Hand-over after the visit to a university thin-film laboratory. They put metal contacts on 150 mm silicon wafers, one at a time, and want a floor-standing thermal evaporator that students can run. Similar laboratories should take 40 a year.

What they need:
- Three materials in one pump-down, used in turn, each heated to 1500 °C.
- Film thickness within ±6% over the exposed wafer at the longest source distance. The distance must change by at least 40 mm under vacuum.
- Thickness read during coating, and coating stopped at a set value.
- 5 × 10⁻⁶ mbar or better before coating.
- A view of the charge as it melts.
- Wafers loaded without tools. Coated shields must come out through the front for cleaning.

What it joins:
- One 230 V, 16 A socket.
- Water at 3 bar and 20 °C, no more than 3 l/min.
- Air at 5.5 bar, and nitrogen at 0.3 bar for venting.
- Their own backing pump, by a KF25 flange at the rear.
- Later, a load lock on the left side, by an ISO-F100 flange, for samples up to 80 mm wide. It must be possible to shut this port off while the chamber is under vacuum.
- Their 19-inch computer, four units high and 450 mm deep, which lives inside. Its screen and keyboard belong outside, at the front.

Room: it rolls through a door 900 mm wide and 2100 mm high, with the screen, the keyboard and their support taken off. In that state it may be 1300 mm deep, with its hose connections. The floor allows 500 kg.

Safety: opening the chamber, or taking off any cover that comes off without tools, must cut the heating current. A leaking water joint must not drip on the computer.

We are a vacuum-equipment builder like others: machining, sheet metal and vacuum welding here, and outside suppliers for castings, mouldings, extrusions, printed parts, springs, coatings, circuit boards and catalogue components.

# The design

**Throw, and the chamber round it**

The ±6% sets the height of everything. For a small source under a parallel wafer, thickness falls as 1/(1 + (r/h)²)². The holder's lip leaves 72.4 mm of radius exposed. At h = 325 mm the edge gets 0.908 of the middle, which is ±4.8%. At 275 mm it is ±6.7%. So I put the longest throw at 325 mm and let the user come down 50 mm when rate matters more than evenness. Boats 67 mm above the floor, that throw, and room for the wafer's holder give 457 mm inside.

A plain box is the obvious chamber. Its rear wall, 305 × 457 mm in 5 mm plate with clamped edges, would see about 0.45 × 0.1 × 305²/5² = 167 MPa, close to the yield of 304. I roll the rear into a half cylinder instead: 0.1 × 155/5 = 3 MPa of hoop stress. The front stays square for a full-width door. The remaining flats are 132.5 mm long, and are welded to the door flange and to 20 mm end plates.

The turbo pump goes behind the chamber. Underneath, it would share the floor plate with the electrodes, and a dropped charge would fall into it. Behind, it also keeps the cabinet narrow. The load-lock port looks left, and the door faces the operator.

**Three boats on one socket**

Each boat needs a supply of up to 2 kW, but only one is heated at a time. Three transformers would add 2 × 24 = 48 kg, and any two switched on together would draw 4000/230 = 17 A from a 16 A socket. So one 8 V, 250 A transformer feeds all three through three contactors, and the boats share a common return bar. That makes four electrodes instead of six. They are copper, water-cooled, and insulated from the floor by PEEK bushes. The 95 mm² cables carry 250/95 = 2.6 A/mm². Tungsten boats, bought, are clamped under copper jaws. I estimate 525 W in a boat, which warms the electrodes' 0.8 l/min by 525/(0.0133 × 4190) = 9 K.

A quartz crystal reads the rate, and an air-driven shutter ends the coat. The blade swings 70 mm above the boats. With the wafer at its lowest, the line from an outer boat to the wafer's near edge crosses the blade's level at 50 + 25 × 70/275 = 56 mm from the axis; the blade reaches 68.

**Moving the wafer, not the sources**

Raising the boats would mean flexing water hoses and 95 mm² cables. Raising the wafer needs one bellows. The air pulls it down with π/4 × 49² × 0.1 = 190 N, and I allow about 50 N for the weight. The drive is rated at 600 N. The Tr10x2 screw has a lead angle of atan(2/(π × 9)) = 4°, so it holds without a brake. The screw and both guide posts stand to one side of the bellows, so one 68 mm bush takes the tilting moment, and a second, looser bush only stops rotation.

The platen turns at 20 rpm by a toothed belt, which evens out the coat from the two outer boats. The wafer lies in a ring that is loaded on the bench. Three shoulder screws on the ring pass up through two keyholes and a rim notch, slide 11 mm and drop into seats 1.1 mm deep. No tool is needed.

**A door that must float**

Air presses the door with 333 × 485 × 0.1 = 16 kN. I mill it from 30 mm aluminium, about 16 kg as a blank; even 20 mm of stainless would be 31 kg. As a solid plate it would sag only 0.04 mm, and the window adds a little.

The seal is a 5.33 mm cord in a groove 4.1 mm deep, squeezed 23% when the door is home. On plain hinges the hinge side would either crush the cord first or never reach it. So the hinge bushes are slotted, and hinges and latch hold the vented door 0.9 mm off its flange. The cord is then squeezed 0.33 mm all round, and the air closes the rest. Shims and a slotted keeper set that gap.

The window is 10 mm borosilicate. The air's 730 N bends it to about 2.5 MPa. A hand-turned blade keeps it clean between looks.

**The port for a later load lock**

A plain blank would mean venting the chamber whenever the lock is opened, so there is a hand gate valve between them. An M8 screw inside the stem drives the gate's carriage 115 mm, at 1.25 mm a turn: 92 turns. That is slow, but the screw can't run back. The open gate leaves 98 mm, and the port's tube 96.

**Cabinet and process**

At 40 a year I avoid dedicated tooling. The frame is welded box tube with 75 mm posts. Skins are 1.5 mm steel, laser-cut, bent and powder coated. The chamber is 304: a rolled shell with milled plates and turned ports, TIG welded from the inside. Sheet liners stand on its floor and hook over pegs.

The computer sits in a 19-inch rack under the chamber, so an aluminium drip tray hangs between them. A sensor in it shuts the electrodes' water.

I buy the pump, gauges, feedthroughs, crystal, motors, bearings, contactors, boats, castors, seals and screen arm. The gate valve and the lift's slide we make.

**Order of assembly**

1. Weld and coat the frame; fit castors, front casings, transformer, shelves, deck and drip tray.
2. Weld and leak-test the chamber, fit electrodes and boats, and lower it onto the deck.
3. Bolt on the lift's bellows, clamp the bench-built slide to it, then fit shutter and platen.
4. Fit pump, pumping line, gate valve and electrical tray.
5. Hang the door and set its 0.9 mm gap; fit the rack, the screen and the covers.

**Check against the brief**

- Three materials in turn: met. 1500 °C: to be tested.
- ±6% at the longest throw: ±4.8% by the cosine law; to be tested. Short throws are worse, as worked above.
- 40 mm of adjustment: met, 50 mm between stops and 47 between the limit switches.
- Reading and stopping the coat: provided; accuracy to be tested.
- 5 × 10⁻⁶ mbar: to be tested. The flat parts of the shell need a gauge on them at the first pump-down.
- View of the charge, loading without tools: met. At the edge of the shut blade, 46 mm out, the steepest line of sight through the window is at most 46 × 185/182 = 47 mm above the boats, and the blade is 70 above them.
- Shields out through the front: missed for the two side liners. They curve round behind the boats, the shutter's shaft and the crystal, and can't pass them until the chamber is stripped. Each must be split into upright strips that pass one by one; their widths have to be tried in the fitted chamber. Wafer ring, dividers and shutter blade do come out; the blade needs one set screw loosened.
- Socket: met, 3000/230 = 13 A.
- Water: missed with the feed valve open, and to be tested. At the full 3 bar the turbo pump's orifice alone passes about 2 l/min, so the feed valve has to be throttled to stay within 3. A fixed limiter that passes 3 l/min at most, its tolerance included, must go into the feed, and the branches' shares be measured behind it.
- Air, nitrogen and KF25 connections: met.
- Load lock: flange and shut-off met, with 96 mm of passage for an 80 mm sample. The transfer arm and a small-sample holder are still to be designed.
- Computer, screen and keyboard: met. The keyboard is about 0.74 m up and the screen's middle about 1.18 m, which suits sitting; anyone standing has to stoop. The laboratory has yet to say which it wants; for standing, both must hang higher.
- Doorway: met, 2009 mm high, and 750 mm wide with the castors turned outward.
- Depth: met, about 1150 mm from stop button to hose tails, or 1250 with the short hoses left on them.
- Mass: met on an estimate of 400 kg; to be weighed.
- Heating cut: met. The door and the three lift-off panels each have a switch in the main contactor's chain.
- Drips: met for the joints above the computer. A burst hose behind the rack is not caught. It could wet the 230 V parts below, so these need splash covers, and a leak sensor on the cabinet's floor must close a valve where the feed enters, with a check valve in the return.

Weak spots to cure: the switches of the door and the panels cut the heating, not the motors. The lift closes to 8 mm under its cap, and the platen's belt is open, so the stop button must be pressed before a panel comes off. It must also be pressed before a hand goes into the chamber, where the lift can raise the platen's rim to 58 mm under the ceiling. All four switches must trip the stop button's relay too, which cuts the motors' power; the interlock board's circuit has to be redrawn for that. The backup supply stays live after the isolator is off, and has to be switched off separately. The isolator must get a contact that shuts off its output too, the supply an input for that, and the lead between them a route with ties.

For the buyer: the model that follows doesn't have these changes yet. We won't release it for building until the motors, the backup supply, the burst hose, the liners and the flow limiter are dealt with.

design.py (build123d, millimetres) builds the pieces and their assembly, and ends with product, the parts list, where each made piece names the folder of its shop programs. Its other words: bodies: what moves as one, the first standing still; joins: how the copies of a body hold; joints: a tree, each at 0 in the pose drawn; stops: copies that meet at the end of a range; couples: gears, screws, belts and cables; followers: pushed along until they touch; springs: their two ends; order: each copy with the way it comes from, and how far; show: about six seconds of the product at work; carries: the load of its use; yearly: how many are made in a year; spec: the ratings, loads, sizes and flows of such a product; drives: what moves each axis; tools: tool points with their payload; unit: two parts of one bought reducer or screw; harnesses: wires and cables with their ends, holds and runs, cut to length; fills: oil, gas, sand, potting or vacuum in a vessel, not drawn. Part 1 of 9:

FILE: design.py
"""Cabinet thermal evaporator. The front is +x, the right side +y, the floor z = 0."""

from functools import cache
from math import asin, atan2, copysign, cos, degrees, hypot, pi, radians, sin, tan

from build123d import *


# ---- Standard parts
CLEAR = {3: 3.4, 4: 4.5, 5: 5.5, 6: 6.6, 8: 9}  # clearance holes
PITCH = {2: 0.4, 3: 0.5, 4: 0.7, 5: 0.8, 6: 1, 8: 1.25, 12: 1.75, 16: 2}
CAP_HEAD = {2: (3.8, 1.5), 3: (5.5, 2.5), 4: (7, 3), 5: (8.5, 4), 6: (10, 5), 8: (13, 6)}  # ISO 4762: head, key
BUTTON_HEAD = {3: (5.7, 1.65, 2), 4: (7.6, 2.2, 2.5), 5: (9.5, 2.75, 3), 6: (10.5, 3.3, 4)}  # ISO 7380: head, height, key
HEXAGON = {5: (8, 3.5), 6: (10, 4), 8: (13, 5.3)}  # ISO 4017: flats, height
WASHER = {4: (4.3, 9, 0.8), 5: (5.3, 10, 1), 6: (6.4, 12, 1.6)}  # ISO 7089: inside, outside, thickness
CLINCH_HOLE = 8.7  # for M6
RIVET_HOLE, RIVET_LONG, RIVET_HEAD = {4: 6, 5: 7, 6: 9}, {4: 10, 5: 12, 6: 14}, {4: 7, 5: 8, 6: 10}  # flush rivet nuts
WELD_STUD_M, WELD_STUD_PITCH, WELD_STUD_L, WELD_STUD_FLANGE, WELD_STUD_H = 6, 1, 12, 7.5, 1  # ISO 13918 PT
FLANGE_NUT = (10, 6, 14.2, 1.1)  # DIN 6923 M6: flats, height, flange, its edge
SUNK_HEAD = 2.24  # ISO 10642, in diameters
PRESS, BEARING_FIT, SLIP, BOND = 0.02, 0.01, 0.02, 0.06  # interference and play of fitted seats, and the gap for retaining compound
G18, G14, G38 = 9.73, 13.16, 16.66  # pipe threads
PIPE_PITCH = {G18: 0.907, G14: 1.337, G38: 1.337}
KF = {25: (40, 26.2, 28, 24), 40: (55, 41.2, 44.5, 38)}  # ISO 2861: outside, recess, tube, bore
KF_RIM, KF_RECESS, KF_RISE = 3, 2.5, 0.268
ISO_K = {63: (95, 70), 100: (130, 102)}  # ISO 1609: outside, recess
ISO_T, ISO_RECESS = 12, 4.5
ISO_F_D, ISO_F_CIRCLE = 165, 145  # ISO-F100
RING_WEB = 3.9  # a centring ring, face to face
RING_SEAL = {25: (28, 5), 40: (42, 5), 63: (75.6, 5.33), 100: (107.3, 5.33)}  # its O-ring: inside, cord
CLAW_H, CLAW_BOLT = 21, 8  # from the joint's middle, and from the rim
CF_D, CF_T, CF_CIRCLE, CF_RECESS, CF_KNIFE, CF_BORE = 70, 12.7, 58.7, 48.3, 41.9, 38  # CF40
NEMA_23, NEMA_HOLES, NEMA_PILOT = 56.4, 47.14, (38.1, 1.6)  # the motors' frame, screws and boss
BASEPLATE_HOLE, BASEPLATE_BOLT, BASEPLATE_PITCH = 26, 25.4, 1.814
CORD, GROOVE_W, GROOVE_DEEP = 2.5, 3.3, 1.9  # small O-rings, squeezed 24%

# ---- Frame
DEPTH, WIDTH, HEIGHT, BASE_Z = 890, 710, 1905, 100
POST, RAIL, TUBE_WALL = 75, 25, 2
FRONT_X, SIDE_Y, TOP_Z = DEPTH / 2, WIDTH / 2, BASE_Z + HEIGHT
BAY_X, BAY_Y, SILL_Z, LINTEL_Z = FRONT_X - POST, SIDE_Y - POST, BASE_Z + POST, TOP_Z - POST
VENT_SLOTS, VENT_PITCH, VENT_LONG, VENT_WIDE = 56, 12.55, 50, 6
FLOOR_T, PAD_T, FLOOR_RAILS_Y = 3, 10, (-32, 215)
CABLE_RAIL_X, TIE_PITCH, TIE_SLOTS, MOUNT_H = -80, 20, 16, 5
CASTOR_X, CASTOR_Y, CASTOR_HOLES, CASTOR_TRAIL, WHEEL_D = 398, 287, (70, 70), 51, 72
BEAM, DECK_Z, DECK_T, DECK_REAR = 40, 1080, 10, -140
BEAM_Z = DECK_Z - DECK_T - BEAM / 2
DECK_HOLES_X, SHELF_HOLES_X = (-110, 340), (-20, 345)
DECK_TIES, SHELF_TIES = [(300, 220), (180, 190), (85, -40)], [(x, y) for y in (-119, -70) for x in (20, 230)]
SHELF_Z, SHELF_T = (445, 622.5), 2  # upper faces
BEARER_Z = [z - SHELF_T - RAIL / 2 for z in SHELF_Z]
TIE_RAIL_Z, REAR_RAIL_Z = 1625, 330
MANIFOLD_X = -150
WALL_X, WALL_T, WALL_NOTCH, NOTCH_HOLES = 394, 2, (200, 75), (107, 48)
UPPER_WALL_Z, WALL_ANGLE_W, WALL_BOLTS = (1740, 1890), 32, (261, 40)  # screws into the posts; bolts from the middle
FRAME_PLAY, FRAME_SLOT = 3, (11, 6)  # sheet parts stand clear of the weldment, and loose angles with M5 slots bridge the gap
SHIELD_Y, SHIELD_STEP_X, SHIELD_LOW, SHIELD_HIGH = -200, 28, 106, 192

# ---- Panels and fascias
SKIN, GAP, PANEL_FLANGE, PANEL_R, CORNER_RELIEF = 1.5, 3, 20, 2.5, 0.5
PANEL_TOP = LINTEL_Z - GAP
PEG_SPAN, PEG_IN = 440, 12
CUTOUT, CUTOUT_R = (-261, 289, 1113, 1611), 32  # x from, to, z from, to
LATCH_Z, LATCH_PLATE, LATCH_NECK, LATCH_PADDLE = 1876, (37, 80, 2.5), 22, (-28, 6)
LATCH_HOLE, LATCH_PIVOT, LATCH_HUB_R, LATCH_SPINDLE, LATCH_SWING = (30, 72), (0, 21, -1), 6, 8, 90
FASCIA_SIDE, FASCIA_OUT, FASCIA_FLAT = 75, 130, 266
FASCIA_SCREW_Y, BAND_SCREW_Y, BAND_SCREW_UP = 250, 120, 42
BAND_Z, CONSOLE_TOP = 824, 1140
CONSOLE_Z = BAND_Z + POST
CONSOLE_H, CONSOLE_LEDGE, CONSOLE_FRONT = CONSOLE_TOP - CONSOLE_Z, 26, 93
STOP_Y, STOP_DOWN = -100, 153  # the stop button on the slope
RACK_DOOR_Z, RACK_DOOR_H, RACK_DOOR_BACK, RACK_DOOR_SWING = 179, 641, 13, 120
RACK_HINGE = (FRONT_X + 6, 2 - SIDE_Y)
PULL_Y, PULL_UP, PULL_HOLE = 215, 500, (30, 90)
SERVICE_Z, SERVICE_HALF = (140, 365), 298
FAN_Z, FAN_HOLES = 900, 105
PANEL_SWITCH_Z, PANEL_SWITCH_IN, SWITCH_PAD_T = 995, 30, 5  # a panel that comes off drops the main contactor

# ---- Rack (IEC 60297)
UNIT, RACK_W, RACK_HOLES, RACK_UNITS = 44.45, 482.6, 465, 15
RACK_X, RACK_Z, RACK_PANEL_T, RACK_RAIL_T = 414, 178, 3, 5
UNIT_HOLES = (6.35, 22.225, 38.1)
PANEL_HOLES = {1: (6.35,), 2: (6.35, 82.55), 4: (38.1, 139.7)}
GROMMET_AT, GROMMET_HOLE = (-119, 90), 35
COMPUTER_SOCKET = (-150, 70)
METERS_AT, METER_HOLE = ((-53, 42), (53, 42)), (45, 22.2)  # 1/32 DIN

# ---- Monitor arm
ARM_PIVOT, ARM_POLE, ARM_Z = (495, SIDE_Y - POST / 2), (643, 408), 1275
MONITOR_Z, MONITOR_OUT, MONITOR_YAW, MONITOR_TILT, VESA = 1182, 95, -50, 6, 100
KEYBOARD_AT, KEYBOARD_TILT = (704, 340, 761), 28
POST_GROMMETS_Z = (540, 1172)  # their cables rise inside the post

# ---- Chamber; points on its plates are measured from its axis
CHAMBER_X, CHAMBER_TOP, CHAMBER_R, CHAMBER_H = 265, 1695, 152.5, 457
SHELL_T, PLATE_T, FLANGE_T = 5, 20, 20
CHAMBER_FLOOR = CHAMBER_TOP - PLATE_T - CHAMBER_H
CHAMBER_MID = CHAMBER_FLOOR + CHAMBER_H / 2
LEGS_AT, LEG_D = [(-90, -100), (-90, 100), (80, -125), (80, 125)], 30
LEG_H = CHAMBER_FLOOR - PLATE_T - DECK_Z
TURBO_Z, TURBO_REACH = 1582, 233  # a port's height, and its face from the axis
GAUGE_Z, GAUGE_REACH = 1317, 206
LOCK_Z, LOCK_REACH, LOCK_ANGLE = 1512, 225, 255
PORT_TUBE = {40: (42.4, 2), 63: (65, 2), 100: (100, 2)}  # outside, wall
PORT_START = {63: 147, 100: 142}  # a tube's inner end from the axis
TUBE_SEAT = 7  # a tube's outer end behind the flange's face
LIFT_Z = 1740
SHUTTER_AT, CRYSTAL_AT, PLUG_AT = (-24, 100), (-66, -100), (-8, -98)
SPARE_PORT_AT, TOP_GAUGE_AT, KF_PORT_CIRCLE = (-99, -21), (80, 15), 62
LUG_ANGLE, LUG_W, LUG_OUT, LUG_T = 196, 56, 222, 15
SPARE_HOLES = [(15, 146), (64, 146), (82, 146), (46, 134), (104, 124), (-140, 4)]
RELIEF_AT = (0, 110)
LEG_STUD = 10

# ---- Liners; heights from the chamber's floor, angles from the rear
LINER_R, LINER_T, LINER_H, LINER_FRONT, LINER_START = 148, 0.8, 342, 130, 1
LINER_PEGS, LINER_LIFT, PEG_NECK, PEG_HEAD = [(75, 50), (75, 300)], 10, 5, 9
GAUGE_NOTCH, TURBO_NOTCH = (14, 54, 134), (22, 300, LINER_H)  # angle, from, to
LOCK_NOTCH = (53, 18, 230)  # from that angle to that x, above that height

# ---- Chamber door; y is up, z outward from its sealing face
DOOR_W, DOOR_H, DOOR_T, DOOR_SWING = 365, 537, 30, 110
DOOR_SEAL, DOOR_CORD = (333, 485, 22), 5.33
DOVETAIL_MOUTH, DOVETAIL_DEEP, DOVETAIL_ANGLE, DOVETAIL_ENTRY = 4.4, 4.1, 60, 10
HINGE_OUT, HINGE_Y, HINGE_PIN, LEAF_H = 17.5, (-178, 178), 10, 40
LEAF_HOLES, HINGE_HEEL = (37.5, 57.5), 14  # from the pin
HINGE_BUSH_D, HINGE_BUSH_T = 16, 2
DOOR_LIFT = 0.9  # hinges and latch hold the vented door this near its flange, so the seal is squeezed 0.33 all round; the air's pressure closes the gap
HINGE_PLAY, HINGE_SHIM, LEAF_T, LEAF_LONG = 0.2, 1, 12, 70
WINDOW_Y, WINDOW, GLASS, GLASS_T = -26.5, (50, 100), (80, 130), 10
WINDOW_SEAL, WINDOW_HOLES = (64, 114, 14), [(x, y) for x in (-47.5, 47.5) for y in (-55, 0, 55)]
PEEP_AT, PEEP_SWING, PEEP_PIN_R = (-70, 81.5), 50, 30
CATCH_AT, CATCH_PIN_R, CATCH_PIN_D, CATCH_T = (160, 0), 14, 6, 5
CATCH_D, CATCH_WASHER_T, CATCH_GRIP = 44, 1.5, (0, -90)
CATCH_SHOULDER, CATCH_SEAT = 12, 4.8  # the screw's shoulder stands in a seat, and leaves 0.7 for the wave washer
KEEPER_W, KEEPER_LONG, KEEPER_HOLES, KEEPER_SLIDE = 21, 34, [(-8, -10), (8, -10)], 2
HANDLE_X, HANDLE_Y = 150, (60, 180)
GUARD_Y, GUARD_OUT, GUARD_HOLES = -150, 16, [(0, -11), (0, 11)]  # the door's safety switch
GUARD_H, GUARD_SEAT, GUARD_GAP = 13, 8, 2.5  # switch and magnet stand face to face; they make within 5, and are open at 15
GUARD_BRACKET_T, GUARD_SCREW_Z, GUARD_SLIDE = 2, 21, 4

# ---- Sources
BOAT_Y, BOAT_LONG, BOAT_WIDE, BOAT_T = (-50, 0, 50), 75, 12, 0.3
ELECTRODE_X, ELECTRODE_D, ELECTRODE_TOP, ELECTRODE_THREAD_END, ELECTRODE_END = 60, 16, 55, -66, -80  # heights from the chamber's floor
ELECTRODES_AT = [(ELECTRODE_X, y) for y in BOAT_Y] + [(-ELECTRODE_X, 0)]
BUSH_T, CLAMP_T, BOAT_SEAT, JAW_X, JAW_T, JAW_SCREW_Y = 6, 14, 12, 31.5, 5, 8.1
DIVIDER_HOLES = [(x, y) for x in (-12, 12) for y in (-12, 12)]
ELECTRODE_WASHER, DIP_TUBE = (ELECTRODE_D + 0.5, 40, 5), (4, 5, 90)  # inside, outside, length
WATER_HEAD_Z, WATER_HEAD_H, WATER_HEAD_W, WATER_HEAD_THREAD, WATER_BORE, WATER_TOP = -110, 54, 25, 13.5, 8, -6
NOSE_BORE, NOSE_SEAL, NOSE_SEAL_Z, NOSE_GROOVE = 13, (10.5, 1.5), -76.5, (10.7, 2)  # O-ring: inside, cord; groove: root, width; squeezed 23%
TAB_Z, TAB_T, TAB_W, TAB_OUT, TAB_DOWN, TAB_HOLE = -35, 4, 30, 31, 47, 32  # the middle of its sheet

# ---- Shutter and platen
SHUTTER_Z, SHUTTER_BLADE, SHUTTER_SWING = 1355, (136, 92), 70
WAFER_Z, WAFER_D, WAFER_T, WAFER_FLAT, PLATEN_D, PLATEN_CIRCLE = 1590, 150, 0.675, 57.5, 175, 162
WAFER_POCKET, WAFER_RING_T = 0.9, 4.5  # the wafer lies loose in a ring that is loaded on the bench
HANGER_NECK, HANGER_HEAD = (4, 5), (7, 1.8)  # the ring hangs by three shoulder screws, DIN 923 M3: diameters and heights
RING_LIFT, RING_SLIDE, HANGER_SEAT, KEYHOLE_D = 1.5, 11, (7.5, 1.1), 12  # the ring is lifted off its seats and drawn to the door
PLATEN_UNDER, PLATEN_TOP = WAFER_POCKET + RING_LIFT, WAFER_POCKET + HANGER_NECK[1] + HANGER_SEAT[1]
SHUTTER_PIN, SHUTTER_PIN_Z, SHUTTER_SHAFT_Z = (2, 14), -17, -10  # the cross pin and the shaft's top, from the chamber's ceiling
ACTUATOR_Z, ACTUATOR_H, ACTUATOR_POSTS, ACTUATOR_BASE_T = 70, 27, (32, 54), 4
STAND_PIN, STAND_PIN_HOLE, STAND_PIN_AT = (4, 10), 4.3, (0, -31)  # keeps the actuator's stand from turning on the top plate
SWITCH_Y, SWITCH_HOLES = 26, (-4.75, 4.75)
LOBE_W, LOBE_ANGLES, CAM_STOP = 7, (90 - SHUTTER_SWING, 270), (4, 14)
CAM_STOP_X = (LOBE_W + CAM_STOP[0]) / 2 / sin(radians(LOBE_ANGLES[0]))
CRYSTAL_HEAD, CRYSTAL_AIM = (0, -74, -250), (-20, 40)  # it sees all three boats past the shut blade; bearing and tilt
CRYSTAL_TUBE = (3, 2, (65, 22, 12))  # outside, inside, bends
OSCILLATOR_R, OSCILLATOR_ANGLE, OSCILLATOR_H, OSCILLATOR_SOCKETS = 145, 249, 40, (8.5, -8.5)
OSCILLATOR_HOLE, OSCILLATOR_FOOT_T = (23, 0), 2

# ---- Lift; heights from the chamber's CF40 face
LIFT_RANGE, LIFT_SPAN, LIFT_FLANGE_T, LIFT_NECK, LIFT_NECK_D = (-30, 20), 135, 15, 35, 48
LIFT_BASE_Z, LIFT_CAP_Z, LIFT_CAP_T = (8, 32), 148, 14
LIFT_BELLOWS, FLAG_COLLAR = (39, 59, LIFT_SPAN - 2 * LIFT_NECK), (4, 10, 12, 3, 6)  # inside, outside, length; thread and its height
BELLOWS_RING = (CF_BORE, LIFT_BELLOWS[1], 2)
NECK_END = LIFT_NECK - BELLOWS_RING[2]
CARRIAGE_Z = (105, LIFT_SPAN - LIFT_FLANGE_T)
NECK_CLAMP_D, NECK_CLAMP_T = 58, 15
NECK_EARS, NECK_SLIT, NECK_SCREW_X = (33.5, 17), 1, 29.5  # base and carriage are clamped to the necks
GUIDES_AT, GUIDE_D, GUIDE_BUSH_D, GUIDE_FOOT = [(-25, -45), (25, -45)], 16, 26, 16
GUIDE_BUSH = (GUIDE_D + 0.1, GUIDE_BUSH_D, 36)  # it floats, and only keeps the carriage from turning
LONG_BUSH, LONG_BUSH_Z, BUSH_WELL = (GUIDE_D + 0.06, GUIDE_BUSH_D, 68), 59, (28, 3.5)  # it takes the air load's moment, and dips into the base
LEAD_BEARING, LEAD_RACE, LEAD_BALLS, LEAD_SHOULDER, LEAD_FLOAT = (8, 22, 11), 12, 15, 18, 0.1  # 30/8; the lower one carries the thrust
LEAD_Y, LEAD_PITCH, LIFT_MOTOR_Y, GEARBOX_FLANGE_T = -64, 2, -124, 6
LEAD_NUT_HOLES, BELT_CASE_HOLES = [(-11, LEAD_Y), (11, LEAD_Y)], [(-24, -80), (24, -80)]
CASE_SHAFT_HOLES = (14, 28)  # in the belt case: for the lead screw, and for the motor's pulley
FLAG_ROD_AT, SENSOR_HOLES_Y = (-48, -52), (-74, -64)
LIFT_STOP_AT = (21, -68)
LIMITS_AT, LIMIT_THREAD, LIMIT_THREAD_DEEP, LIMIT_LONG, LIMIT_GAP = [(35, -66), (-21, -68)], (8, 1), 10, 50, 0.5  # in base and cap; they trip 1.5 before the stop
SLEEVE_DOWN, SLEEVE_LONG = 10, 40  # the platen shaft's coupling under the feedthrough
SPIN_TOP, SPIN_FLANGE_T, SPIN_HOLES = 58, 12, 37.5  # the rotary feedthrough's upper flange
MOTOR_PLATE_T, SPIN_MOTOR_Y, SPIN_PULLEY_Z = 6, 98.5, 15
SPIN_MOTOR_SLIDE = (-6, 1.5)  # inward to slip the belt over the pulleys' flanges, outward to tighten it
BELT_PITCH, SMALL_PULLEY, LARGE_PULLEY, BELT_MID = 5, 16, 25, 13.5  # T5

# ---- Gate valve; y runs from the bore to the knob, z outward along the port
VALVE_TILT, VALVE_W, VALVE_END, VALVE_MOUTH = 45, 142, -67, 195
VALVE_HALF, VALVE_FLANGE_T, VALVE_BORE = 18, 14, 100
VALVE_FACE = VALVE_HALF + VALVE_FLANGE_T
ROOM_X, ROOM_Z = 64, 14  # half the room inside
BONNET, BONNET_T, BONNET_SEAL = (170, 62), 10, (139, 38, 8)
BONNET_HOLES = [(x, y) for x in (-75, -38, -1, 66) for y in (-25.5, 25.5)]
STEM_X, STEM_D, VALVE_STROKE = 31, 12, 115
GATE_R, GATE_T = 59, 6
GATE_SEAL, GATE_CORD, GATE_DOVETAIL, GATE_ENTRY = 108, 3.53, (3, 2.6), 6.5  # the groove's middle; its mouth and depth
GATE_FACE = 0.1 - ROOM_Z
GATE_GROOVE_Z = GATE_FACE + GATE_DOVETAIL[1]
RAMP, RAMP_PINS_Y, RAMP_PIN_Z = (6, 2), (-18, 14), 7  # the gate's run and lift
CARRIAGE_END, GATE_SPRING_Y, GATE_SPRING_Z = 60, (26, 52), 4
ROOM_END, CAM_NECK, CAM_PAD_Z = -GATE_R - 1, (-50, -27, -1), 5  # the cam's pad meets the body's end, clear of its seam, and the gate's rim does not
CAM_SLOT_W, CAM_BRIDGE = 16.2, CAM_NECK[2] + RAMP[1] + 0.5
WELL_D, WELL_TOP, COLLAR_T = 27, 19, 2  # the bellows reaches up into the bonnet; heights from its sealing face
CUP_D, CUP_Z, CUP_TOP, CUP_WAIST, BEARING_Z = 40, 21, 37, (38, 19, 27.5), (26, 33)
KNOB_CIRCLIP, SLEEVE_RING = (25.4, 31.4, 1.2, 4.8), (16.2, 19.5, 1)  # inside, outside, thickness, lugs; the sleeve's ring has none, and turns inside those of the circlip
CARRIAGE_UNDER, VALVE_BELLOWS = GATE_T + RAMP[1] + 0.5 - ROOM_Z, VALVE_MOUTH + BONNET_T + WELL_TOP - CARRIAGE_END - COLLAR_T
STEM_BORE, STEM_NECK, STEM_NUT_Z = 10, 6, (8, 22)  # the stem is a smooth tube, and the screw works inside it
STEM_TUBE = (STEM_BORE, STEM_D, VALVE_BELLOWS + COLLAR_T - STEM_NECK)
VALVE_SCREW, SCREW_TIP, SCREW_COLLAR, SCREW_SPIGOT = 8, 6, (13, 3), 8
SCREW_STOP = STEM_NUT_Z[1] + VALVE_STROKE  # the nut of the open valve meets the collar here
SCREW_SEAT = SCREW_STOP + SCREW_COLLAR[1]
STEM_BELLOWS, GATE_SPRING = (13, 26, VALVE_BELLOWS), (5, 7, GATE_SPRING_Y[1] - GATE_SPRING_Y[0])  # inside, outside, length
CAM_SEAT_Z, STEM_SPIGOT, STEM_PIN_Y = 6, 8, 50
GLIDE_D, GLIDE_T, GLIDE_PROUD, GLIDES_Y = 8, 4, 0.5, (-42, 52)
SIDE_PLAY, RUNNER_PLAY = 0.2, 0.3  # the carriage in its welded body
KNOB_Z, KNOB_LONG, KNOB_D, KNOB_NECK, CRANK_AT = 14, 135, 73, 50, (-9, 22)
KNOB_T, KNOB_SEAM, HOUSING_SCREW_Z = 20, 2, 10  # the black housing stands still, and the knob on its end turns
KNOB_TOP, KNOB_SCREW_Z = KNOB_Z + KNOB_LONG, KNOB_LONG - 6  # the set screw bears where the sleeve is filled

# ---- Pumping line
FORELINE_ALONG, FORELINE_DOWN, VALVE_LEG = 124, 90, 50  # from the turbo's inlet face and axis
TURBO_FIRST, TURBO_STAGE, TURBO_BLADES, TURBO_ANGLES = 22, 16, 16, (40, 32, 25, 20)
TURBO_X = CHAMBER_X - TURBO_REACH - RING_WEB
FORELINE_X, FORELINE_Z = TURBO_X - FORELINE_ALONG, TURBO_Z - FORELINE_DOWN - RING_WEB - VALVE_LEG
TRAP_AT, TRAP_TOP, TRAP_LONG, OUTLET_Z, OUTLET_OUT, OUTLET_T = (-180, 130), 579, 150, 250, 35, 6
TRAP_D, TRAP_BOLT_DOWN, CHOCK_T, TRAP_SCREWS = 80, 92, 15, [(-52, -40), (-52, 40)]
VENT_ALONG, VENT_OFF = 93, 88
VENT_X, VENT_Z = TURBO_X - VENT_ALONG, TURBO_Z - VENT_OFF
VENT_PIPE = ((VENT_X - 14, -VENT_OFF, VENT_Z - 66), (-131, -VENT_OFF, VENT_Z - 66), (-131, -VENT_OFF, DECK_Z + 8))
OUTLET_PIPE = ((0, 0, TRAP_TOP - TRAP_LONG - RING_WEB - 20 - OUTLET_Z), (0, 0, 0), (20 - FRONT_X - OUTLET_OUT - TRAP_AT[0], 0, 0))
VENT_TUBE, OUTLET_TUBE = (6, 4, 15), (*KF[25][2:], 85)  # outside, inside, bend
STRAP_X, STRAP_HOLES_Z, PILOT_HOLES_Z = -16, (-8, -20), (-127, -143)

# ---- Water, air and nitrogen
BULKHEAD_Y, BULKHEAD_Z = -314, (160, 200, 240, 280)
TURBO_WATER_ALONG, TURBO_WATER_OUT, HOSE_D, HOSE_BORE = (198, 176), 72, 15, 9
BARB = 0.4  # a tail is this much larger than its hose's bore
HOSE_STUBS = [((0, 0, 0), (0, 0, 60), end) for end in ((13, 4, 116), (9, 3, 102))]
MANIFOLD_Z, MANIFOLD_H, GALLERY_X = sum(BEARER_Z) / 2, 140, (-16, 16)
MANIFOLD_TAIL = (G14, 17, 7, HOSE_BORE)  # thread, flats, collar, hose
FLOW_SWITCH_LONG = 58
TURBO_ORIFICE = (1.6, 4)  # bore and length; it holds the turbo pump to its share of the water
SOLENOID_LONG, CHECK_VALVE_LONG = 48, 30  # they shut the electrodes' water in when the drip tray is wet or the power is off
DRIP_X, DRIP_HALF, DRIP_Z, DRIP_H, DRIP_T = (-20, 400), 268, 852, 32, 2  # the tray between the electrodes and the rack
DRIP_STRAPS_X, DRIP_STRAP, DRIP_SCREW_UP, DRIP_SCREW_IN = (20, 345), (30, 3), 22, 13
DRAIN_AT, DRAIN_RIM, DRAIN_COLLAR, DRAIN_DOWN_X = (60, -243), 2, (16, 4), -56  # its rim holds back enough to wet the sensor
LEAK_SENSOR_X, LEAK_SENSOR_HOLES = 95, [(-10, 0), (10, 0)]

# ---- Electrical tray, open to the rear
TRAY_X, TRAY_W, TRAY_DEEP, TRAY_T = -205, 400, 120, 2
TRAY_SLOT_X, TRAY_SLOT_Z, TRAY_SLOT_H, TRAY_SLOT_R, TRAY_SLOT_PITCH = (-300, -243), 1396, 102, 14, 176
TRAY_RAIL_X, TRAY_SCREW_Y, TRAY_LIP = -228, 150, 36
TRAY_HANGER, TRAY_HANGER_HOLES = (350, 38), [(-110, 1590), (110, 1590)]
COVER_DEEP, COVER_Z, COVER_LAP, COVER_RETURNS, COVER_SCREW_IN = 148, (628, 920), 24, (75, 24), 40  # over the mains units
BUNDLE_X, BUNDLE_TIES_Z, CORNER_TIE, BACK_TIE = -268, (1505, 1325, 1130, 950), (-218, 1570), (-90, 1392)
TRUNK_Y, TRUNK_TIES = 178, [(1, 1060), (1, 1265), (1, 1385), (-1, 900), (-1, 750)]  # side and height of the ties inside

# ---- Electrics
TRANSFORMER_AT, TRANSFORMER_HOLES = (-20, 90), (150, 170)
UPS_AT, CONTROLLER_AT, CASE_HOLES = (180, -140), (160, 125), (300, 120)
UPS_CASE, CONTROLLER_CASE, CASE_SOCKET = (380, 170, 215), (406, 213, 133), (-60, 100)
SELECTORS_AT, SELECTOR_HOLES = [(90, y) for y in (-90, 0, 90)], (-36, 36)
DIN_Z, DIN_LONG, DIN_HOLES_X = (700, 825, 1190, 1320, 1483), 350, (-165, 0, 165)
DIN_UNITS = {"Terminal row": (186, 48, 48, 6.2), "Breaker": (35.6, 85, 74, 17.8), "Main contactor": (45, 85, 103, 13), "Rail supply": (85, 125, 134, 7.5),  # width, height, depth, pitch of terminals
             "Logic controller": (110, 100, 75, 5), "Deposition monitor": (70, 100, 75, 5), "Safety relay": (22.5, 100, 121, 5)}
BOARD_Z, BOARD_SIZE, BOARD_T, STANDOFF_H, STANDOFF_FLATS = 957, (186, 70), 1.6, 10, 5.5
BOARD_HOLES = [(x, y) for x in (-70, 0, 70) for y in (-30, 30)]
STUD_X, STUD_Z, STUD_REACH, BACK_NUT_T, BUS_T, BUS_FEED_Y = 13, 62, 16, 4, 6, -138  # the source contactors' studs, and the bar that feeds them
CABLE_LUG_T, CABLE_LUG_W, CABLE_LUG_D, CABLE_LUG_LONG = 3, 24, 17, 42  # for 95 mm2; the length is from the bolt
SECONDARY_X, SECONDARY_Z, SECONDARY_T = 40, 187, 6
NETWORK_X, NETWORK_H, NETWORK_SOCKETS = 120, 80, tuple((0, 66 + 16 * k) for k in range(3))
FIELD_X, FIELD_H, FIELD_SOCKETS = -20, 60, tuple((80 - 32 * k, 45) for k in range(6))
VALVE_BANK_AT, VALVE_BANK_HOLES = (0, 1036), [(-42, 0), (42, 0)]


# ---- Features
FRONT, REAR, RIGHT, LEFT, UP, DOWN = (1, 0, 0), (-1, 0, 0), (0, 1, 0), (0, -1, 0), (0, 0, 1), (0, 0, -1)
ADD, CUT = Mode.ADD, Mode.SUBTRACT
HERE, FLIP, BOTH = Location(), Rot(180, 0, 0), (-1, 1)


def at(point, way=UP, x=None):
    """The place at a point whose z axis looks that way."""
    return Plane(origin=point, x_dir=x, z_dir=way).location


def polar(r, angle):
    return r * cos(radians(angle)), r * sin(radians(angle))


def circle(d, count, start=0):
    return [polar(d / 2, start + k * 360 / count) for k in range(count)]


def corners(x, y):
    return [(i * x / 2, j * y / 2) for i in BOTH for j in BOTH]


def on(place, points, z=0, turned=HERE):
    """Places at points of a place's own plane, z above it."""
    return [place * Pos(*point, z) * turned for point in points]


def seen_from(place, others):
    return [place.inverse() * other for other in others]


def outline(points, plane=Plane.XY):
    """A sketch through (u, v) corners; (u, v, r) is rounded, and (u, v, -c) chamfered."""
    with BuildSketch(plane) as sketch:
        Polygon(*[point[:2] for point in points], align=None)
        for u, v, *size in points:
            if size and size[0]:
                (fillet if size[0] > 0 else chamfer)(sketch.vertices().sort_by_distance((u, v, 0))[0], abs(size[0]))
    return sketch.sketch


def oblong(u0, u1, v0, v1, r=0):
    return [(u0, v0, r), (u1, v0, r), (u1, v1, r), (u0, v1, r)]


def beside(line, gap, radius=0):
    """The line that runs gap to the left of a line whose bends have that radius."""
    ways = [(Vector(b) - Vector(a)).normalized() for a, b in zip(line, line[1:])]
    points = []
    for point, a, b in zip(line, ways[:1] + ways, ways + ways[-1:]):
        spot, bend = Vector(point) + Vector(UP).cross(a + b) * (gap / (1 + a.dot(b))), a.cross(b).Z
        points.append((spot.X, spot.Y, radius - gap * (1 if bend > 0 else -1) if radius and abs(bend) > 1e-6 else 0))
    return points


def folded(line, t, inside=None):
    """The section of sheet along its middle line; the inside radius is one thickness unless given."""
    radius = (inside or t) + t / 2
    return beside(line, -t / 2, radius) + beside(line, t / 2, radius)[::-1]


def prism(points, start, end, plane=Plane.XY, mode=ADD):
    extrude(outline(points, plane.offset(start)), amount=end - start, dir=plane.z_dir, mode=mode)


def block(x0, x1, y0, y1, z0, z1, r=0, mode=ADD):
    prism(oblong(x0, x1, y0, y1, r), z0, z1, mode=mode)


def boxes(x, y, z0, z1, places, mode=ADD):
    with Locations(*places), Locations((0, 0, (z0 + z1) / 2)):
        Box(x, y, z1 - z0, mode=mode)


def rod(d, z0, z1, places=(HERE,), mode=ADD):
    with Locations(*places), Locations((0, 0, (z0 + z1) / 2)):
        Cylinder(d / 2, z1 - z0, mode=mode)


def bore(d, z0, z1, places=(HERE,)):
    rod(d, z0, z1, places, CUT)


def hexagon(flats, z0, z1, place=HERE, mode=ADD):
    prism(circle(flats / cos(pi / 6), 6), z0, z1, Plane(place), mode)


def turn(profile, place=HERE, mode=ADD):
    """Revolves (r, z) points about a place's z axis."""
    revolve(place * outline(profile, Plane.XZ), axis=Axis.Z.located(place), mode=mode)


def turned_bar(d, z0, z1, edge=0.5):
    turn([(0, z0), (d / 2, z0, -edge), (d / 2, z1, -edge), (0, z1)])


def stud(d, shoulder, tip):
    """The profile of a threaded end, from its relief at the shoulder to the axis."""
    root, start = d / 2 - 0.75 * PITCH[d], shoulder + copysign(2 * PITCH[d], tip - shoulder)
    return [(root, shoulder), (root, start), (d / 2, start), (d / 2, tip, -0.75 * PITCH[d]), (0, tip)]


def tap_drill(d):
    return round(d - {**PITCH, **PIPE_PITCH}[d] + 0.01, 1)


def tap_holes(d, deep, places):
    """Blind threads down each place's z axis, drilled three pitches deeper."""
    bore(d, -deep, 0, places)
    bore(tap_drill(d), -deep - 3 * {**PITCH, **PIPE_PITCH}[d], 0, places)


def drilled(d, z0, z1):
    """A blind hole on the axis, with the 140 degree point of its drill below z0."""
    turn([(0, z0 - d / 2 * tan(radians(20))), (d / 2, z0), (d / 2, z1), (0, z1)], mode=CUT)


def countersinks(d, places):
    """Cones of 90 degrees down each place's z axis: lead-ins and seats of screws."""
    for place in places:
        turn([(0, 0), (d / 2, 0), (0, -d / 2)], place, CUT)


def rivet_holes(thread, places):
    bore(RIVET_HOLE[thread], -5, 0, places)
    countersinks(RIVET_HEAD[thread], places)


def slots(length, width, points, start, end, plane=Plane.XY, angle=90):
    with BuildSketch(plane.offset(start)) as sketch:
        with Locations(*points):
            SlotOverall(length, width, rotation=angle)
    extrude(sketch.sketch, amount=end - start, dir=plane.z_dir, mode=CUT)


def arc_slot(r, start, sweep_angle, width, z0, z1):
    with BuildSketch(Plane.XY.offset(z0)) as sketch:
        SlotArc(Edge.make_three_point_arc(*[polar(r, start + k * sweep_angle / 2) for k in range(3)]), width)
    extrude(sketch.sketch, amount=z1 - z0, dir=UP, mode=CUT)


def ring_groove(inside, z0, z1, width=GROOVE_W):
    turn(oblong(inside / 2, inside / 2 + width, z0, z1), mode=CUT)


def loop_groove(x, y, r, width, z0, z1, place=HERE):
    """A seal groove along a rounded rectangle."""
    with BuildSketch(Plane(place).offset(z0)) as sketch:
        RectangleRounded(x + width, y + width, r + width / 2)
        RectangleRounded(x - width, y - width, r - width / 2, mode=CUT)
    extrude(sketch.sketch, amount=z1 - z0, mode=CUT)


def socket_rim(place):
    loop_groove(14, 14, 2, 1, -2, 0, place)


def box_tube(w, h, wall, start, end, plane=Plane.XY):
    prism(oblong(-w / 2, w / 2, -h / 2, h / 2, wall + 1), start, end, plane)
    prism(oblong(wall - w / 2, w / 2 - wall, wall - h / 2, h / 2 - wall, 1), start, end, plane, CUT)


def pipe(points, d, inside, radius):
    """Tube or rod through points, with one radius for all bends or one for each."""
    with BuildLine() as path:
        FilletPolyline(*points, radius=radius)
    with BuildSketch(Plane(origin=points[0], z_dir=Vector(points[1]) - Vector(points[0]))) as section:
        Circle(d / 2)
        if inside:
            Circle(inside / 2, mode=CUT)
    sweep(section.sketch, path=path.wire())


def kf_flange(size, length, place=HERE):
    """A KF flange on its solid neck; the face is z = 0 and looks down."""
    outside, recess, tube, _ = KF[size]
    turn([(0, KF_RECESS), (recess / 2, KF_RECESS), (recess / 2, 0), (outside / 2, 0), (outside / 2, KF_RIM),
          (tube / 2, KF_RIM + KF_RISE * (outside - tube) / 2), (tube / 2, length), (0, length)], place)


def iso_k_flange(size):
    """An ISO-K flange with its claw groove; the face is z = 0 and looks down."""
    outside, recess = ISO_K[size]
    turned_bar(outside, 0, ISO_T)
    bore(recess, 0, ISO_RECESS)
    ring_groove(outside - 15, ISO_T - 2, ISO_T, 5)


def knife_edge(inside):
    return [(inside / 2, 1.2), (CF_KNIFE / 2 - 0.2, 1.2), (CF_KNIFE / 2, 0.65), (CF_RECESS / 2, 1.8), (CF_RECESS / 2, 0)]


def cf_flange(thick, hole, inside=CF_BORE):
    """A CF40 flange with its knife edge; the face is z = 0 and looks down."""
    turn(knife_edge(inside) + [(CF_D / 2, 0, -0.5), (CF_D / 2, thick, -0.5), (inside / 2, thick)])
    bore(hole, 0, thick, circle(CF_CIRCLE, 6))


# ---- Stations on the cabinet
POSTS = {(i, j): Pos(i * (FRONT_X - POST / 2), j * (SIDE_Y - POST / 2), BASE_Z) for i in BOTH for j in BOTH}
CASTORS = on(HERE, corners(2 * CASTOR_X, 2 * CASTOR_Y), BASE_Z - PAD_T)
FORKS = [place * Rot(0, 0, angle) for place, angle in zip(CASTORS, (90, 90, 0, 0))]
SIDES = [HERE, Rot(0, 0, 180)]  # left, right
PANELS = [at((0, -SIDE_Y, 0), LEFT, FRONT), at((0, SIDE_Y, 0), RIGHT, REAR), at((-FRONT_X, 0, 0), REAR, LEFT)]  # y is up, z outward
PANEL_SIZES = [(BAY_X, SILL_Z), (BAY_X, SILL_Z), (BAY_Y, REAR_RAIL_Z + POST)]  # half the opening, its sill
PANEL_FEET = [panel * Pos(0, sill + GAP, 6 - PEG_IN) for panel, (_, sill) in zip(PANELS, PANEL_SIZES)]
LATCHES = [panel * Pos(0, LATCH_Z) for panel in PANELS]
FAN = PANELS[2] * Pos(0, FAN_Z)
FACING = Pos(0, 0, 2 * GUARD_H + GUARD_GAP) * Rot(0, 180, 0)  # a magnet, from its switch
PANEL_SWITCHES = [panel * Pos(0, PANEL_SWITCH_Z, -SKIN - SWITCH_PAD_T - FACING.position.Z) * Rot(0, 0, angle) * Pos(half - PANEL_SWITCH_IN, 0)
                  for panel, (half, _), angle in zip(PANELS, PANEL_SIZES, (180, 0, 180))]
PANEL_MAGNETS = [switch * FACING for switch in PANEL_SWITCHES]
PLINTH, BAND, CANOPY, CONSOLE, RACK_DOOR = [Pos(FRONT_X, 0, z) for z in (BASE_Z, BAND_Z, LINTEL_Z, CONSOLE_Z, RACK_DOOR_Z)]
FRONT_RAIL_Z = [z + POST / 2 for z in (BASE_Z, BAND_Z, LINTEL_Z, CONSOLE_TOP - POST)]
SLOPE_WAY = Vector(FASCIA_OUT - SKIN / 2 - CONSOLE_LEDGE, 0, CONSOLE_FRONT - CONSOLE_H + SKIN / 2).normalized()
SLOPE = at((CONSOLE_LEDGE, 0, CONSOLE_H - SKIN / 2), SLOPE_WAY.cross(Vector(RIGHT)), SLOPE_WAY)  # the middle of the console's sheet
STOP_BUTTON = CONSOLE * SLOPE * Pos(STOP_DOWN, STOP_Y, SKIN / 2)
BAND_SCREWS = [at((FASCIA_OUT, j * BAND_SCREW_Y, BAND_SCREW_UP), FRONT) for j in BOTH]
PULL = at((FASCIA_OUT, PULL_Y, PULL_UP), FRONT, RIGHT)
ROOF_HOLES = [(x, j * (SIDE_Y - 16)) for j in BOTH for x in (-330, 0, 330)]
SIDE_WALL_Z, SIDE_WALL_H = CHAMBER_MID, CHAMBER_H + 2 * PLATE_T + 4
SIDE_WALLS = [Pos(WALL_X, 0, SIDE_WALL_Z) * side for side in (HERE, FLIP)]
WALL_SCREWS = [at((WALL_X + 15, j * (BAY_Y - WALL_T), z), (0, -j, 0)) for j in BOTH for z in (SIDE_WALL_Z - 120, SIDE_WALL_Z + 120, *UPPER_WALL_Z)]
WALL_ANGLES = [Pos(WALL_X + WALL_T, 0, sum(UPPER_WALL_Z) / 2) * side for side in (HERE, FLIP)]
ANGLE_BOLTS = [angle * at((WALL_T, -WALL_BOLTS[0], k * WALL_BOLTS[1]), FRONT) for angle in WALL_ANGLES for k in BOTH]
SERVICE = at((-FRONT_X, 0, 0), REAR, LEFT)
SERVICE_HOLES = [(i * (BAY_Y + 10), z) for i in BOTH for z in (SERVICE_Z[0] + 35, SERVICE_Z[1] - 35)]
ISOLATOR_AT, INLET_AT = (150, 255), (40, 255)
BULKHEADS = [at((-FRONT_X, BULKHEAD_Y, z), REAR, UP) for z in BULKHEAD_Z]
HINGE_SCREWS = [at((FRONT_X + 2, 20 - SIDE_Y, RACK_DOOR_Z + 50 + 180 * k), FRONT) for k in range(4)]
CATCH, CATCH_HOLES = at((FRONT_X, SIDE_Y - 18, RACK_DOOR_Z + PULL_UP), FRONT, RIGHT), [(0, -24), (0, 24)]
ARM_BOLTS = [at((FRONT_X + 6, ARM_PIVOT[1], ARM_Z + k * 55), FRONT) for k in BOTH]
DECK_HOLES = [(x, j * (BAY_Y + BEAM / 2)) for j in BOTH for x in DECK_HOLES_X]
SHELF_HOLES = [(x, j * (BAY_Y + RAIL / 2)) for j in BOTH for x in SHELF_HOLES_X]
POST_NUTS = {(1, -1): [screw * Pos(0, 0, -WALL_T) for screw in WALL_SCREWS[:4] + HINGE_SCREWS], (1, 1): [screw * Pos(0, 0, -WALL_T) for screw in WALL_SCREWS[4:]],
             (-1, 1): on(SERVICE, SERVICE_HOLES[:2]), (-1, -1): on(SERVICE, SERVICE_HOLES[2:])}
SHIELD_HOLES = [(x, SHIELD_Y - 16) for x in (-110, 110, 330)]
RACK = [at((RACK_X, 0, RACK_Z + k * UNIT), FRONT, RIGHT) for k in range(RACK_UNITS)]  # the foot of each unit
RACK_FILL = [(0, 4), (4, 2), (6, 4), (10, 4), (14, 1)]  # first unit, units
MONITOR_HEAD = Pos(*ARM_POLE, MONITOR_Z) * Rot(0, 0, MONITOR_YAW)
SCREEN = Pos(MONITOR_OUT, 0) * Rot(0, -MONITOR_TILT, 0) * at((0, 0, 0), FRONT, RIGHT)
MONITOR = MONITOR_HEAD * SCREEN
KEYBOARD = Pos(*KEYBOARD_AT) * Rot(0, KEYBOARD_TILT, 0)
ARM = Pos(*ARM_PIVOT, ARM_Z)
POST_GROMMETS = [at((FRONT_X - TUBE_WALL, ARM_PIVOT[1], z), FRONT) for z in POST_GROMMETS_Z]

# ---- Stations on the chamber
DECK = Pos(0, 0, DECK_Z)
FLOOR, LID = Pos(CHAMBER_X, 0, CHAMBER_FLOOR), Pos(CHAMBER_X, 0, CHAMBER_TOP)
TURBO_PORT = at((CHAMBER_X - TURBO_REACH, 0, TURBO_Z), REAR, DOWN)  # on a port's face, z outward
GAUGE_PORT = at((CHAMBER_X - GAUGE_REACH, 0, GAUGE_Z), REAR, DOWN)
LOCK_PORT = Pos(CHAMBER_X, 0, LOCK_Z) * Rot(0, 0, LOCK_ANGLE) * at((LOCK_REACH, 0, 0), FRONT, UP) * Rot(0, 0, VALVE_TILT)
LIFT = Pos(CHAMBER_X, 0, LIFT_Z)
KF_PORTS = [LID * Pos(*point) * Rot(0, 0, 100) for point in (SPARE_PORT_AT, TOP_GAUGE_AT)]
KF_PORT_HOLES = circle(KF_PORT_CIRCLE, 6, 30)
DOOR = at((CHAMBER_X + CHAMBER_R, 0, CHAMBER_MID), FRONT, RIGHT)
DOOR_HINGES = [Pos(CHAMBER_X + CHAMBER_R + DOOR_T / 2, -DOOR_W / 2 - HINGE_OUT, CHAMBER_MID + y) for y in HINGE_Y]
LEAF_SCREWS = [(x - HINGE_OUT - DOOR_W / 2, y) for y in HINGE_Y for x in LEAF_HOLES]
PANE, PEEP, DOOR_CATCH = DOOR * Pos(0, WINDOW_Y, DOOR_T), DOOR * Pos(*PEEP_AT), DOOR * Pos(*CATCH_AT, DOOR_T)
KEEPER = DOOR * Pos(DOOR_W / 2, CATCH_AT[1])
KEEPER_SCREWS = [KEEPER * at((0, y, z), FRONT) for y, z in KEEPER_HOLES]
GUARD_FOOT = at((DOOR_W / 2, GUARD_Y, GUARD_SCREW_Z), FRONT, DOWN)
GUARD_SWITCH = at((WALL_X + WALL_T, DOOR_W / 2 + GUARD_OUT, CHAMBER_MID + GUARD_Y), FRONT, RIGHT)
GUARD_MAGNET = GUARD_SWITCH * FACING
PEEP_PIN, CATCH_PIN = polar(PEEP_PIN_R, -25), polar(CATCH_PIN_R, 90)
SHUTTER, CRYSTAL, PLUG = on(LID, (SHUTTER_AT, CRYSTAL_AT, PLUG_AT))
CRYSTAL_TURN = Rot(0, 0, 222)
OSCILLATOR = Rot(0, 0, OSCILLATOR_ANGLE) * Pos(OSCILLATOR_R, 0) * Rot(0, 0, -90)
INSIDE = Pos(0, 0, -PLATE_T)
FEEDTHROUGHS = [SHUTTER * INSIDE, PEEP]
BLADE = Pos(CHAMBER_X + SHUTTER_AT[0], SHUTTER_AT[1], SHUTTER_Z)

BLADE_ANGLE = degrees(atan2(-SHUTTER_AT[1], -SHUTTER_AT[0]))
PEEP_BLADE, PEEP_KNOB = PEEP * Pos(0, 0, -10), PEEP * Pos(0, 0, 52)
ACTUATOR = SHUTTER * Pos(0, 0, ACTUATOR_Z)
COUPLING, COUPLING_SCREWS = ACTUATOR * Pos(0, 0, -35), (4, 22)
SWITCH_PLATE = ACTUATOR * Pos(0, 0, ACTUATOR_H + 5)
SWITCHES = [SWITCH_PLATE * side * Pos(0, SWITCH_Y, 3) for side in SIDES]
ELECTRODES = [FLOOR * Pos(x, y) * Rot(0, 0, 0 if x > 0 else 180) for x, y in ELECTRODES_AT]
JAWS = on(FLOOR, [(i * JAW_X, y) for i in BOTH for y in BOAT_Y], ELECTRODE_TOP + BOAT_SEAT + BOAT_T)
WATER_HEADS = [electrode * Pos(0, 0, WATER_HEAD_Z) for electrode in ELECTRODES]
WATER_PORTS = [FLIP, at((WATER_HEAD_W / 2, 0, 20), FRONT)]
TABS = [electrode * Pos(0, 0, TAB_Z) for electrode in ELECTRODES]
RELIEF, CHAMBER_STUD = FLOOR * Pos(*RELIEF_AT) * FLIP, FLOOR * Pos(40, 142, -PLATE_T) * FLIP
WAFER, HANGERS_AT = Pos(CHAMBER_X, 0, WAFER_Z), circle(PLATEN_CIRCLE, 3)
SPIN = LIFT * Pos(0, 0, LIFT_SPAN)
SLEEVE = SPIN * Pos(0, 0, -SLEEVE_DOWN - SLEEVE_LONG / 2)
SLEEVE_SCREWS = [at((10, 0, k * SLEEVE_LONG / 4), FRONT) for k in (1, -1)]
MOTOR_PLATE = SPIN * Pos(0, 0, SPIN_TOP)
SPIN_MOTOR = MOTOR_PLATE * Pos(0, SPIN_MOTOR_Y)
MOTOR_SOCKETS = [at((0, 34, z), RIGHT) for z in (-16, -41)]
LEAD, LIFT_MOTOR = LIFT * Pos(0, LEAD_Y), LIFT * Pos(0, LIFT_MOTOR_Y, LIFT_BASE_Z[0])
LIFT_PULLEYS = on(LIFT, [(0, LEAD_Y), (0, LIFT_MOTOR_Y)], 2, FLIP)
SPIN_PULLEYS = on(MOTOR_PLATE, [(0, 0), (0, SPIN_MOTOR_Y)], SPIN_PULLEY_Z)
FLAG = LIFT * Pos(*FLAG_ROD_AT, 84) * Rot(0, 0, 180)
NECK_SCREWS = [at((i * NECK_SCREW_X, NECK_EARS[1], NECK_CLAMP_T / 2), RIGHT) for i in BOTH]
NECK_CLAMPS = [Pos(0, 0, z) for z in (LIFT_FLANGE_T, CARRIAGE_Z[0])]
LIMITS = [LIFT * Pos(*point, z + travel) * side * Pos(0, 0, -LIMIT_GAP) for point, z, travel, side in zip(LIMITS_AT, CARRIAGE_Z, LIFT_RANGE, (HERE, FLIP))]  # their faces look at the carriage
SENSOR_SCREWS = [at((-42, y, 112), REAR) for y in SENSOR_HOLES_Y]
CRYSTAL_LOOPS = [((-6.5, 0, 138), (-6.5, 0, 180), (35, 12, 226), (66, 24, 212), (42, 30, 183)), ((6.5, 0, 98), (6.5, 0, 145), (85, 25, 203), (112, 45, 184), (81, 55, 161))]
LOOP_ENDS = [CRYSTAL * CRYSTAL_TURN * at(loop[-1], Vector(loop[-1]) - Vector(loop[-2])) for loop in CRYSTAL_LOOPS]

# ---- Stations of the gate valve, pumping line, water and electrics
ISO_F_HOLES = circle(ISO_F_CIRCLE, 8, 22.5)
VALVE = LOCK_PORT * Pos(0, 0, RING_WEB + VALVE_FACE)
VALVE_SIDES = [VALVE, VALVE * Rot(0, 180, 0)]  # toward the chamber, toward the blank
MOUTH = VALVE * at((0, VALVE_MOUTH + BONNET_T, 0), RIGHT, FRONT)  # the face that the bonnet seals on
STEM = MOUTH * Pos(STEM_X, 0)
KNOB = STEM * Pos(0, 0, KNOB_Z)
STEM_FOOT = VALVE * at((STEM_X, CARRIAGE_END, 0), RIGHT, FRONT)
GLIDES = [place for i in BOTH for y in GLIDES_Y for place in (at((i * (ROOM_X - 7), y, ROOM_Z - 0.05)), at((i * (ROOM_X - SIDE_PLAY), y, 3), (i, 0, 0)))]  # their sliding faces
CAM_PAD = at((0, ROOM_END, CAM_PAD_Z), LEFT)
SCREW_PIN = at((0, 0, (SCREW_SEAT + KNOB_TOP) / 2), FRONT)
BLANK = VALVE * Pos(0, 0, VALVE_FACE + RING_WEB)
MID = Pos(0, 0, RING_WEB / 2)
TURBO, ADAPTER = TURBO_PORT * MID * MID, GAUGE_PORT * MID * MID
CLAWS = [port * MID * Rot(0, 0, 90 * k) * Pos(ISO_K[size][0] / 2, 0) * side for port, size, side in ((TURBO_PORT, 100, FLIP), (GAUGE_PORT, 63, HERE)) for k in range(4)]
VENT_BOSS = at((*polar(68, 45), VENT_ALONG), (*polar(1, 45), 0))
FORELINE_VALVE, VENT_VALVE = Pos(FORELINE_X, 0, FORELINE_Z), Pos(VENT_X, -VENT_OFF, VENT_Z)
VENT_STEM = VENT_VALVE.inverse() * TURBO * VENT_BOSS
STRAP = at((STRAP_X, -24, 0), LEFT, FRONT)
TRAP = Pos(*TRAP_AT, TRAP_TOP - TRAP_LONG)
TRAP_BRACKET = Pos(*TRAP_AT, BEARER_Z[1] - RAIL / 2)
TRAP_NUTS = [at((-TRAP_D / 2 - 2, j * (TRAP_D / 2 + 3), -TRAP_BOLT_DOWN), REAR) for j in BOTH]
OUTLET, OUTLET_HOLES = Pos(-TRAP_AT[1], OUTLET_Z), corners(50, 50)
OUTLET_ENDS = [TRAP * Pos(0, 0, -RING_WEB) * FLIP, SERVICE * OUTLET * Pos(0, 0, OUTLET_OUT) * FLIP]
KF_JOINTS = [at((FORELINE_X, 0, FORELINE_Z + VALVE_LEG), UP, FRONT) * MID, at((FORELINE_X, VALVE_LEG, FORELINE_Z), RIGHT, DOWN) * MID,
             Pos(*TRAP_AT, TRAP_TOP) * MID, OUTLET_ENDS[0] * FLIP * MID, ADAPTER * Pos(0, 0, 44) * Rot(0, 0, -45) * MID]
MANIFOLD, MANIFOLD_HOLES = at((MANIFOLD_X, 6 - BAY_Y, MANIFOLD_Z), RIGHT, REAR), [(0, -50), (0, 50)]
MANIFOLD_ENDS = [at((-x, j * MANIFOLD_H / 2, 15), (0, j, 0)) for j in (1, -1) for x in GALLERY_X]
MANIFOLD_PORTS = on(HERE, [(x, y) for x in GALLERY_X for y in (-20, 20)], 30)
GALLERIES = [(MANIFOLD_X + x, 21 - BAY_Y) for x in GALLERY_X]
TURBO_BARBS = [(TURBO_X - along, -TURBO_WATER_OUT, TURBO_Z - 30) for along in TURBO_WATER_ALONG]
MANIFOLD_TOP, MANIFOLD_FOOT = MANIFOLD_Z + MANIFOLD_H / 2 + 7, MANIFOLD_Z - MANIFOLD_H / 2 - 7
TURBO_HOSES = [(barb, (*barb[:2], 1340), (*bend, 1120), (*bend, low), (*gallery, low - 130), (*gallery, MANIFOLD_TOP))
               for barb, bend, low, gallery in zip(TURBO_BARBS, ((-171, -86), (-164, -64)), (900, 860), GALLERIES)]
SUPPLY_HOSES = [((-BAY_X + 14, BULKHEAD_Y, z), (x, BULKHEAD_Y, z), (x, BULKHEAD_Y, 290), (x, y, 390), (x, y, MANIFOLD_FOOT)) for (x, y), z in zip(GALLERIES, BULKHEAD_Z[1::-1])]
DRIP, DRAIN = Pos(0, 0, DRIP_Z), Pos(*DRAIN_AT, DRIP_Z)
DRAIN_HOSE = ((*DRAIN_AT, DRIP_Z - DRAIN_COLLAR[1]), (*DRAIN_AT, 790), (DRAIN_DOWN_X, DRAIN_AT[1], 680), (DRAIN_DOWN_X, DRAIN_AT[1], BASE_Z - 30))
HOSE_ENDS = [at(a, Vector(b) - Vector(a)) for a, b in [*[end for hose in TURBO_HOSES + SUPPLY_HOSES for end in (hose[:2], hose[:-3:-1])], DRAIN_HOSE[:2]]]
DRIP_STRAPS = [DRIP * Pos(x, 0, DRIP_SCREW_UP) * side * Pos(0, -DRIP_HALF) for side in SIDES for x in DRIP_STRAPS_X]
DRIP_HOLES = [(x, j * (DRIP_HALF - DRIP_SCREW_IN)) for j in BOTH for x in DRIP_STRAPS_X]
DRIP_BOLTS = [strap * at((0, -DRIP_STRAP[1], 0), LEFT) for strap in DRIP_STRAPS]
LEAK_SENSOR = DRIP * at((LEAK_SENSOR_X, DRIP_T - DRIP_HALF, DRIP_SCREW_UP), RIGHT, REAR)  # y is up
WATER_VALVES = [bulkhead * Pos(0, 0, 10) for bulkhead in BULKHEADS[:2]]
WATER_STEM = at((0, 0, 25), LEFT, FRONT)
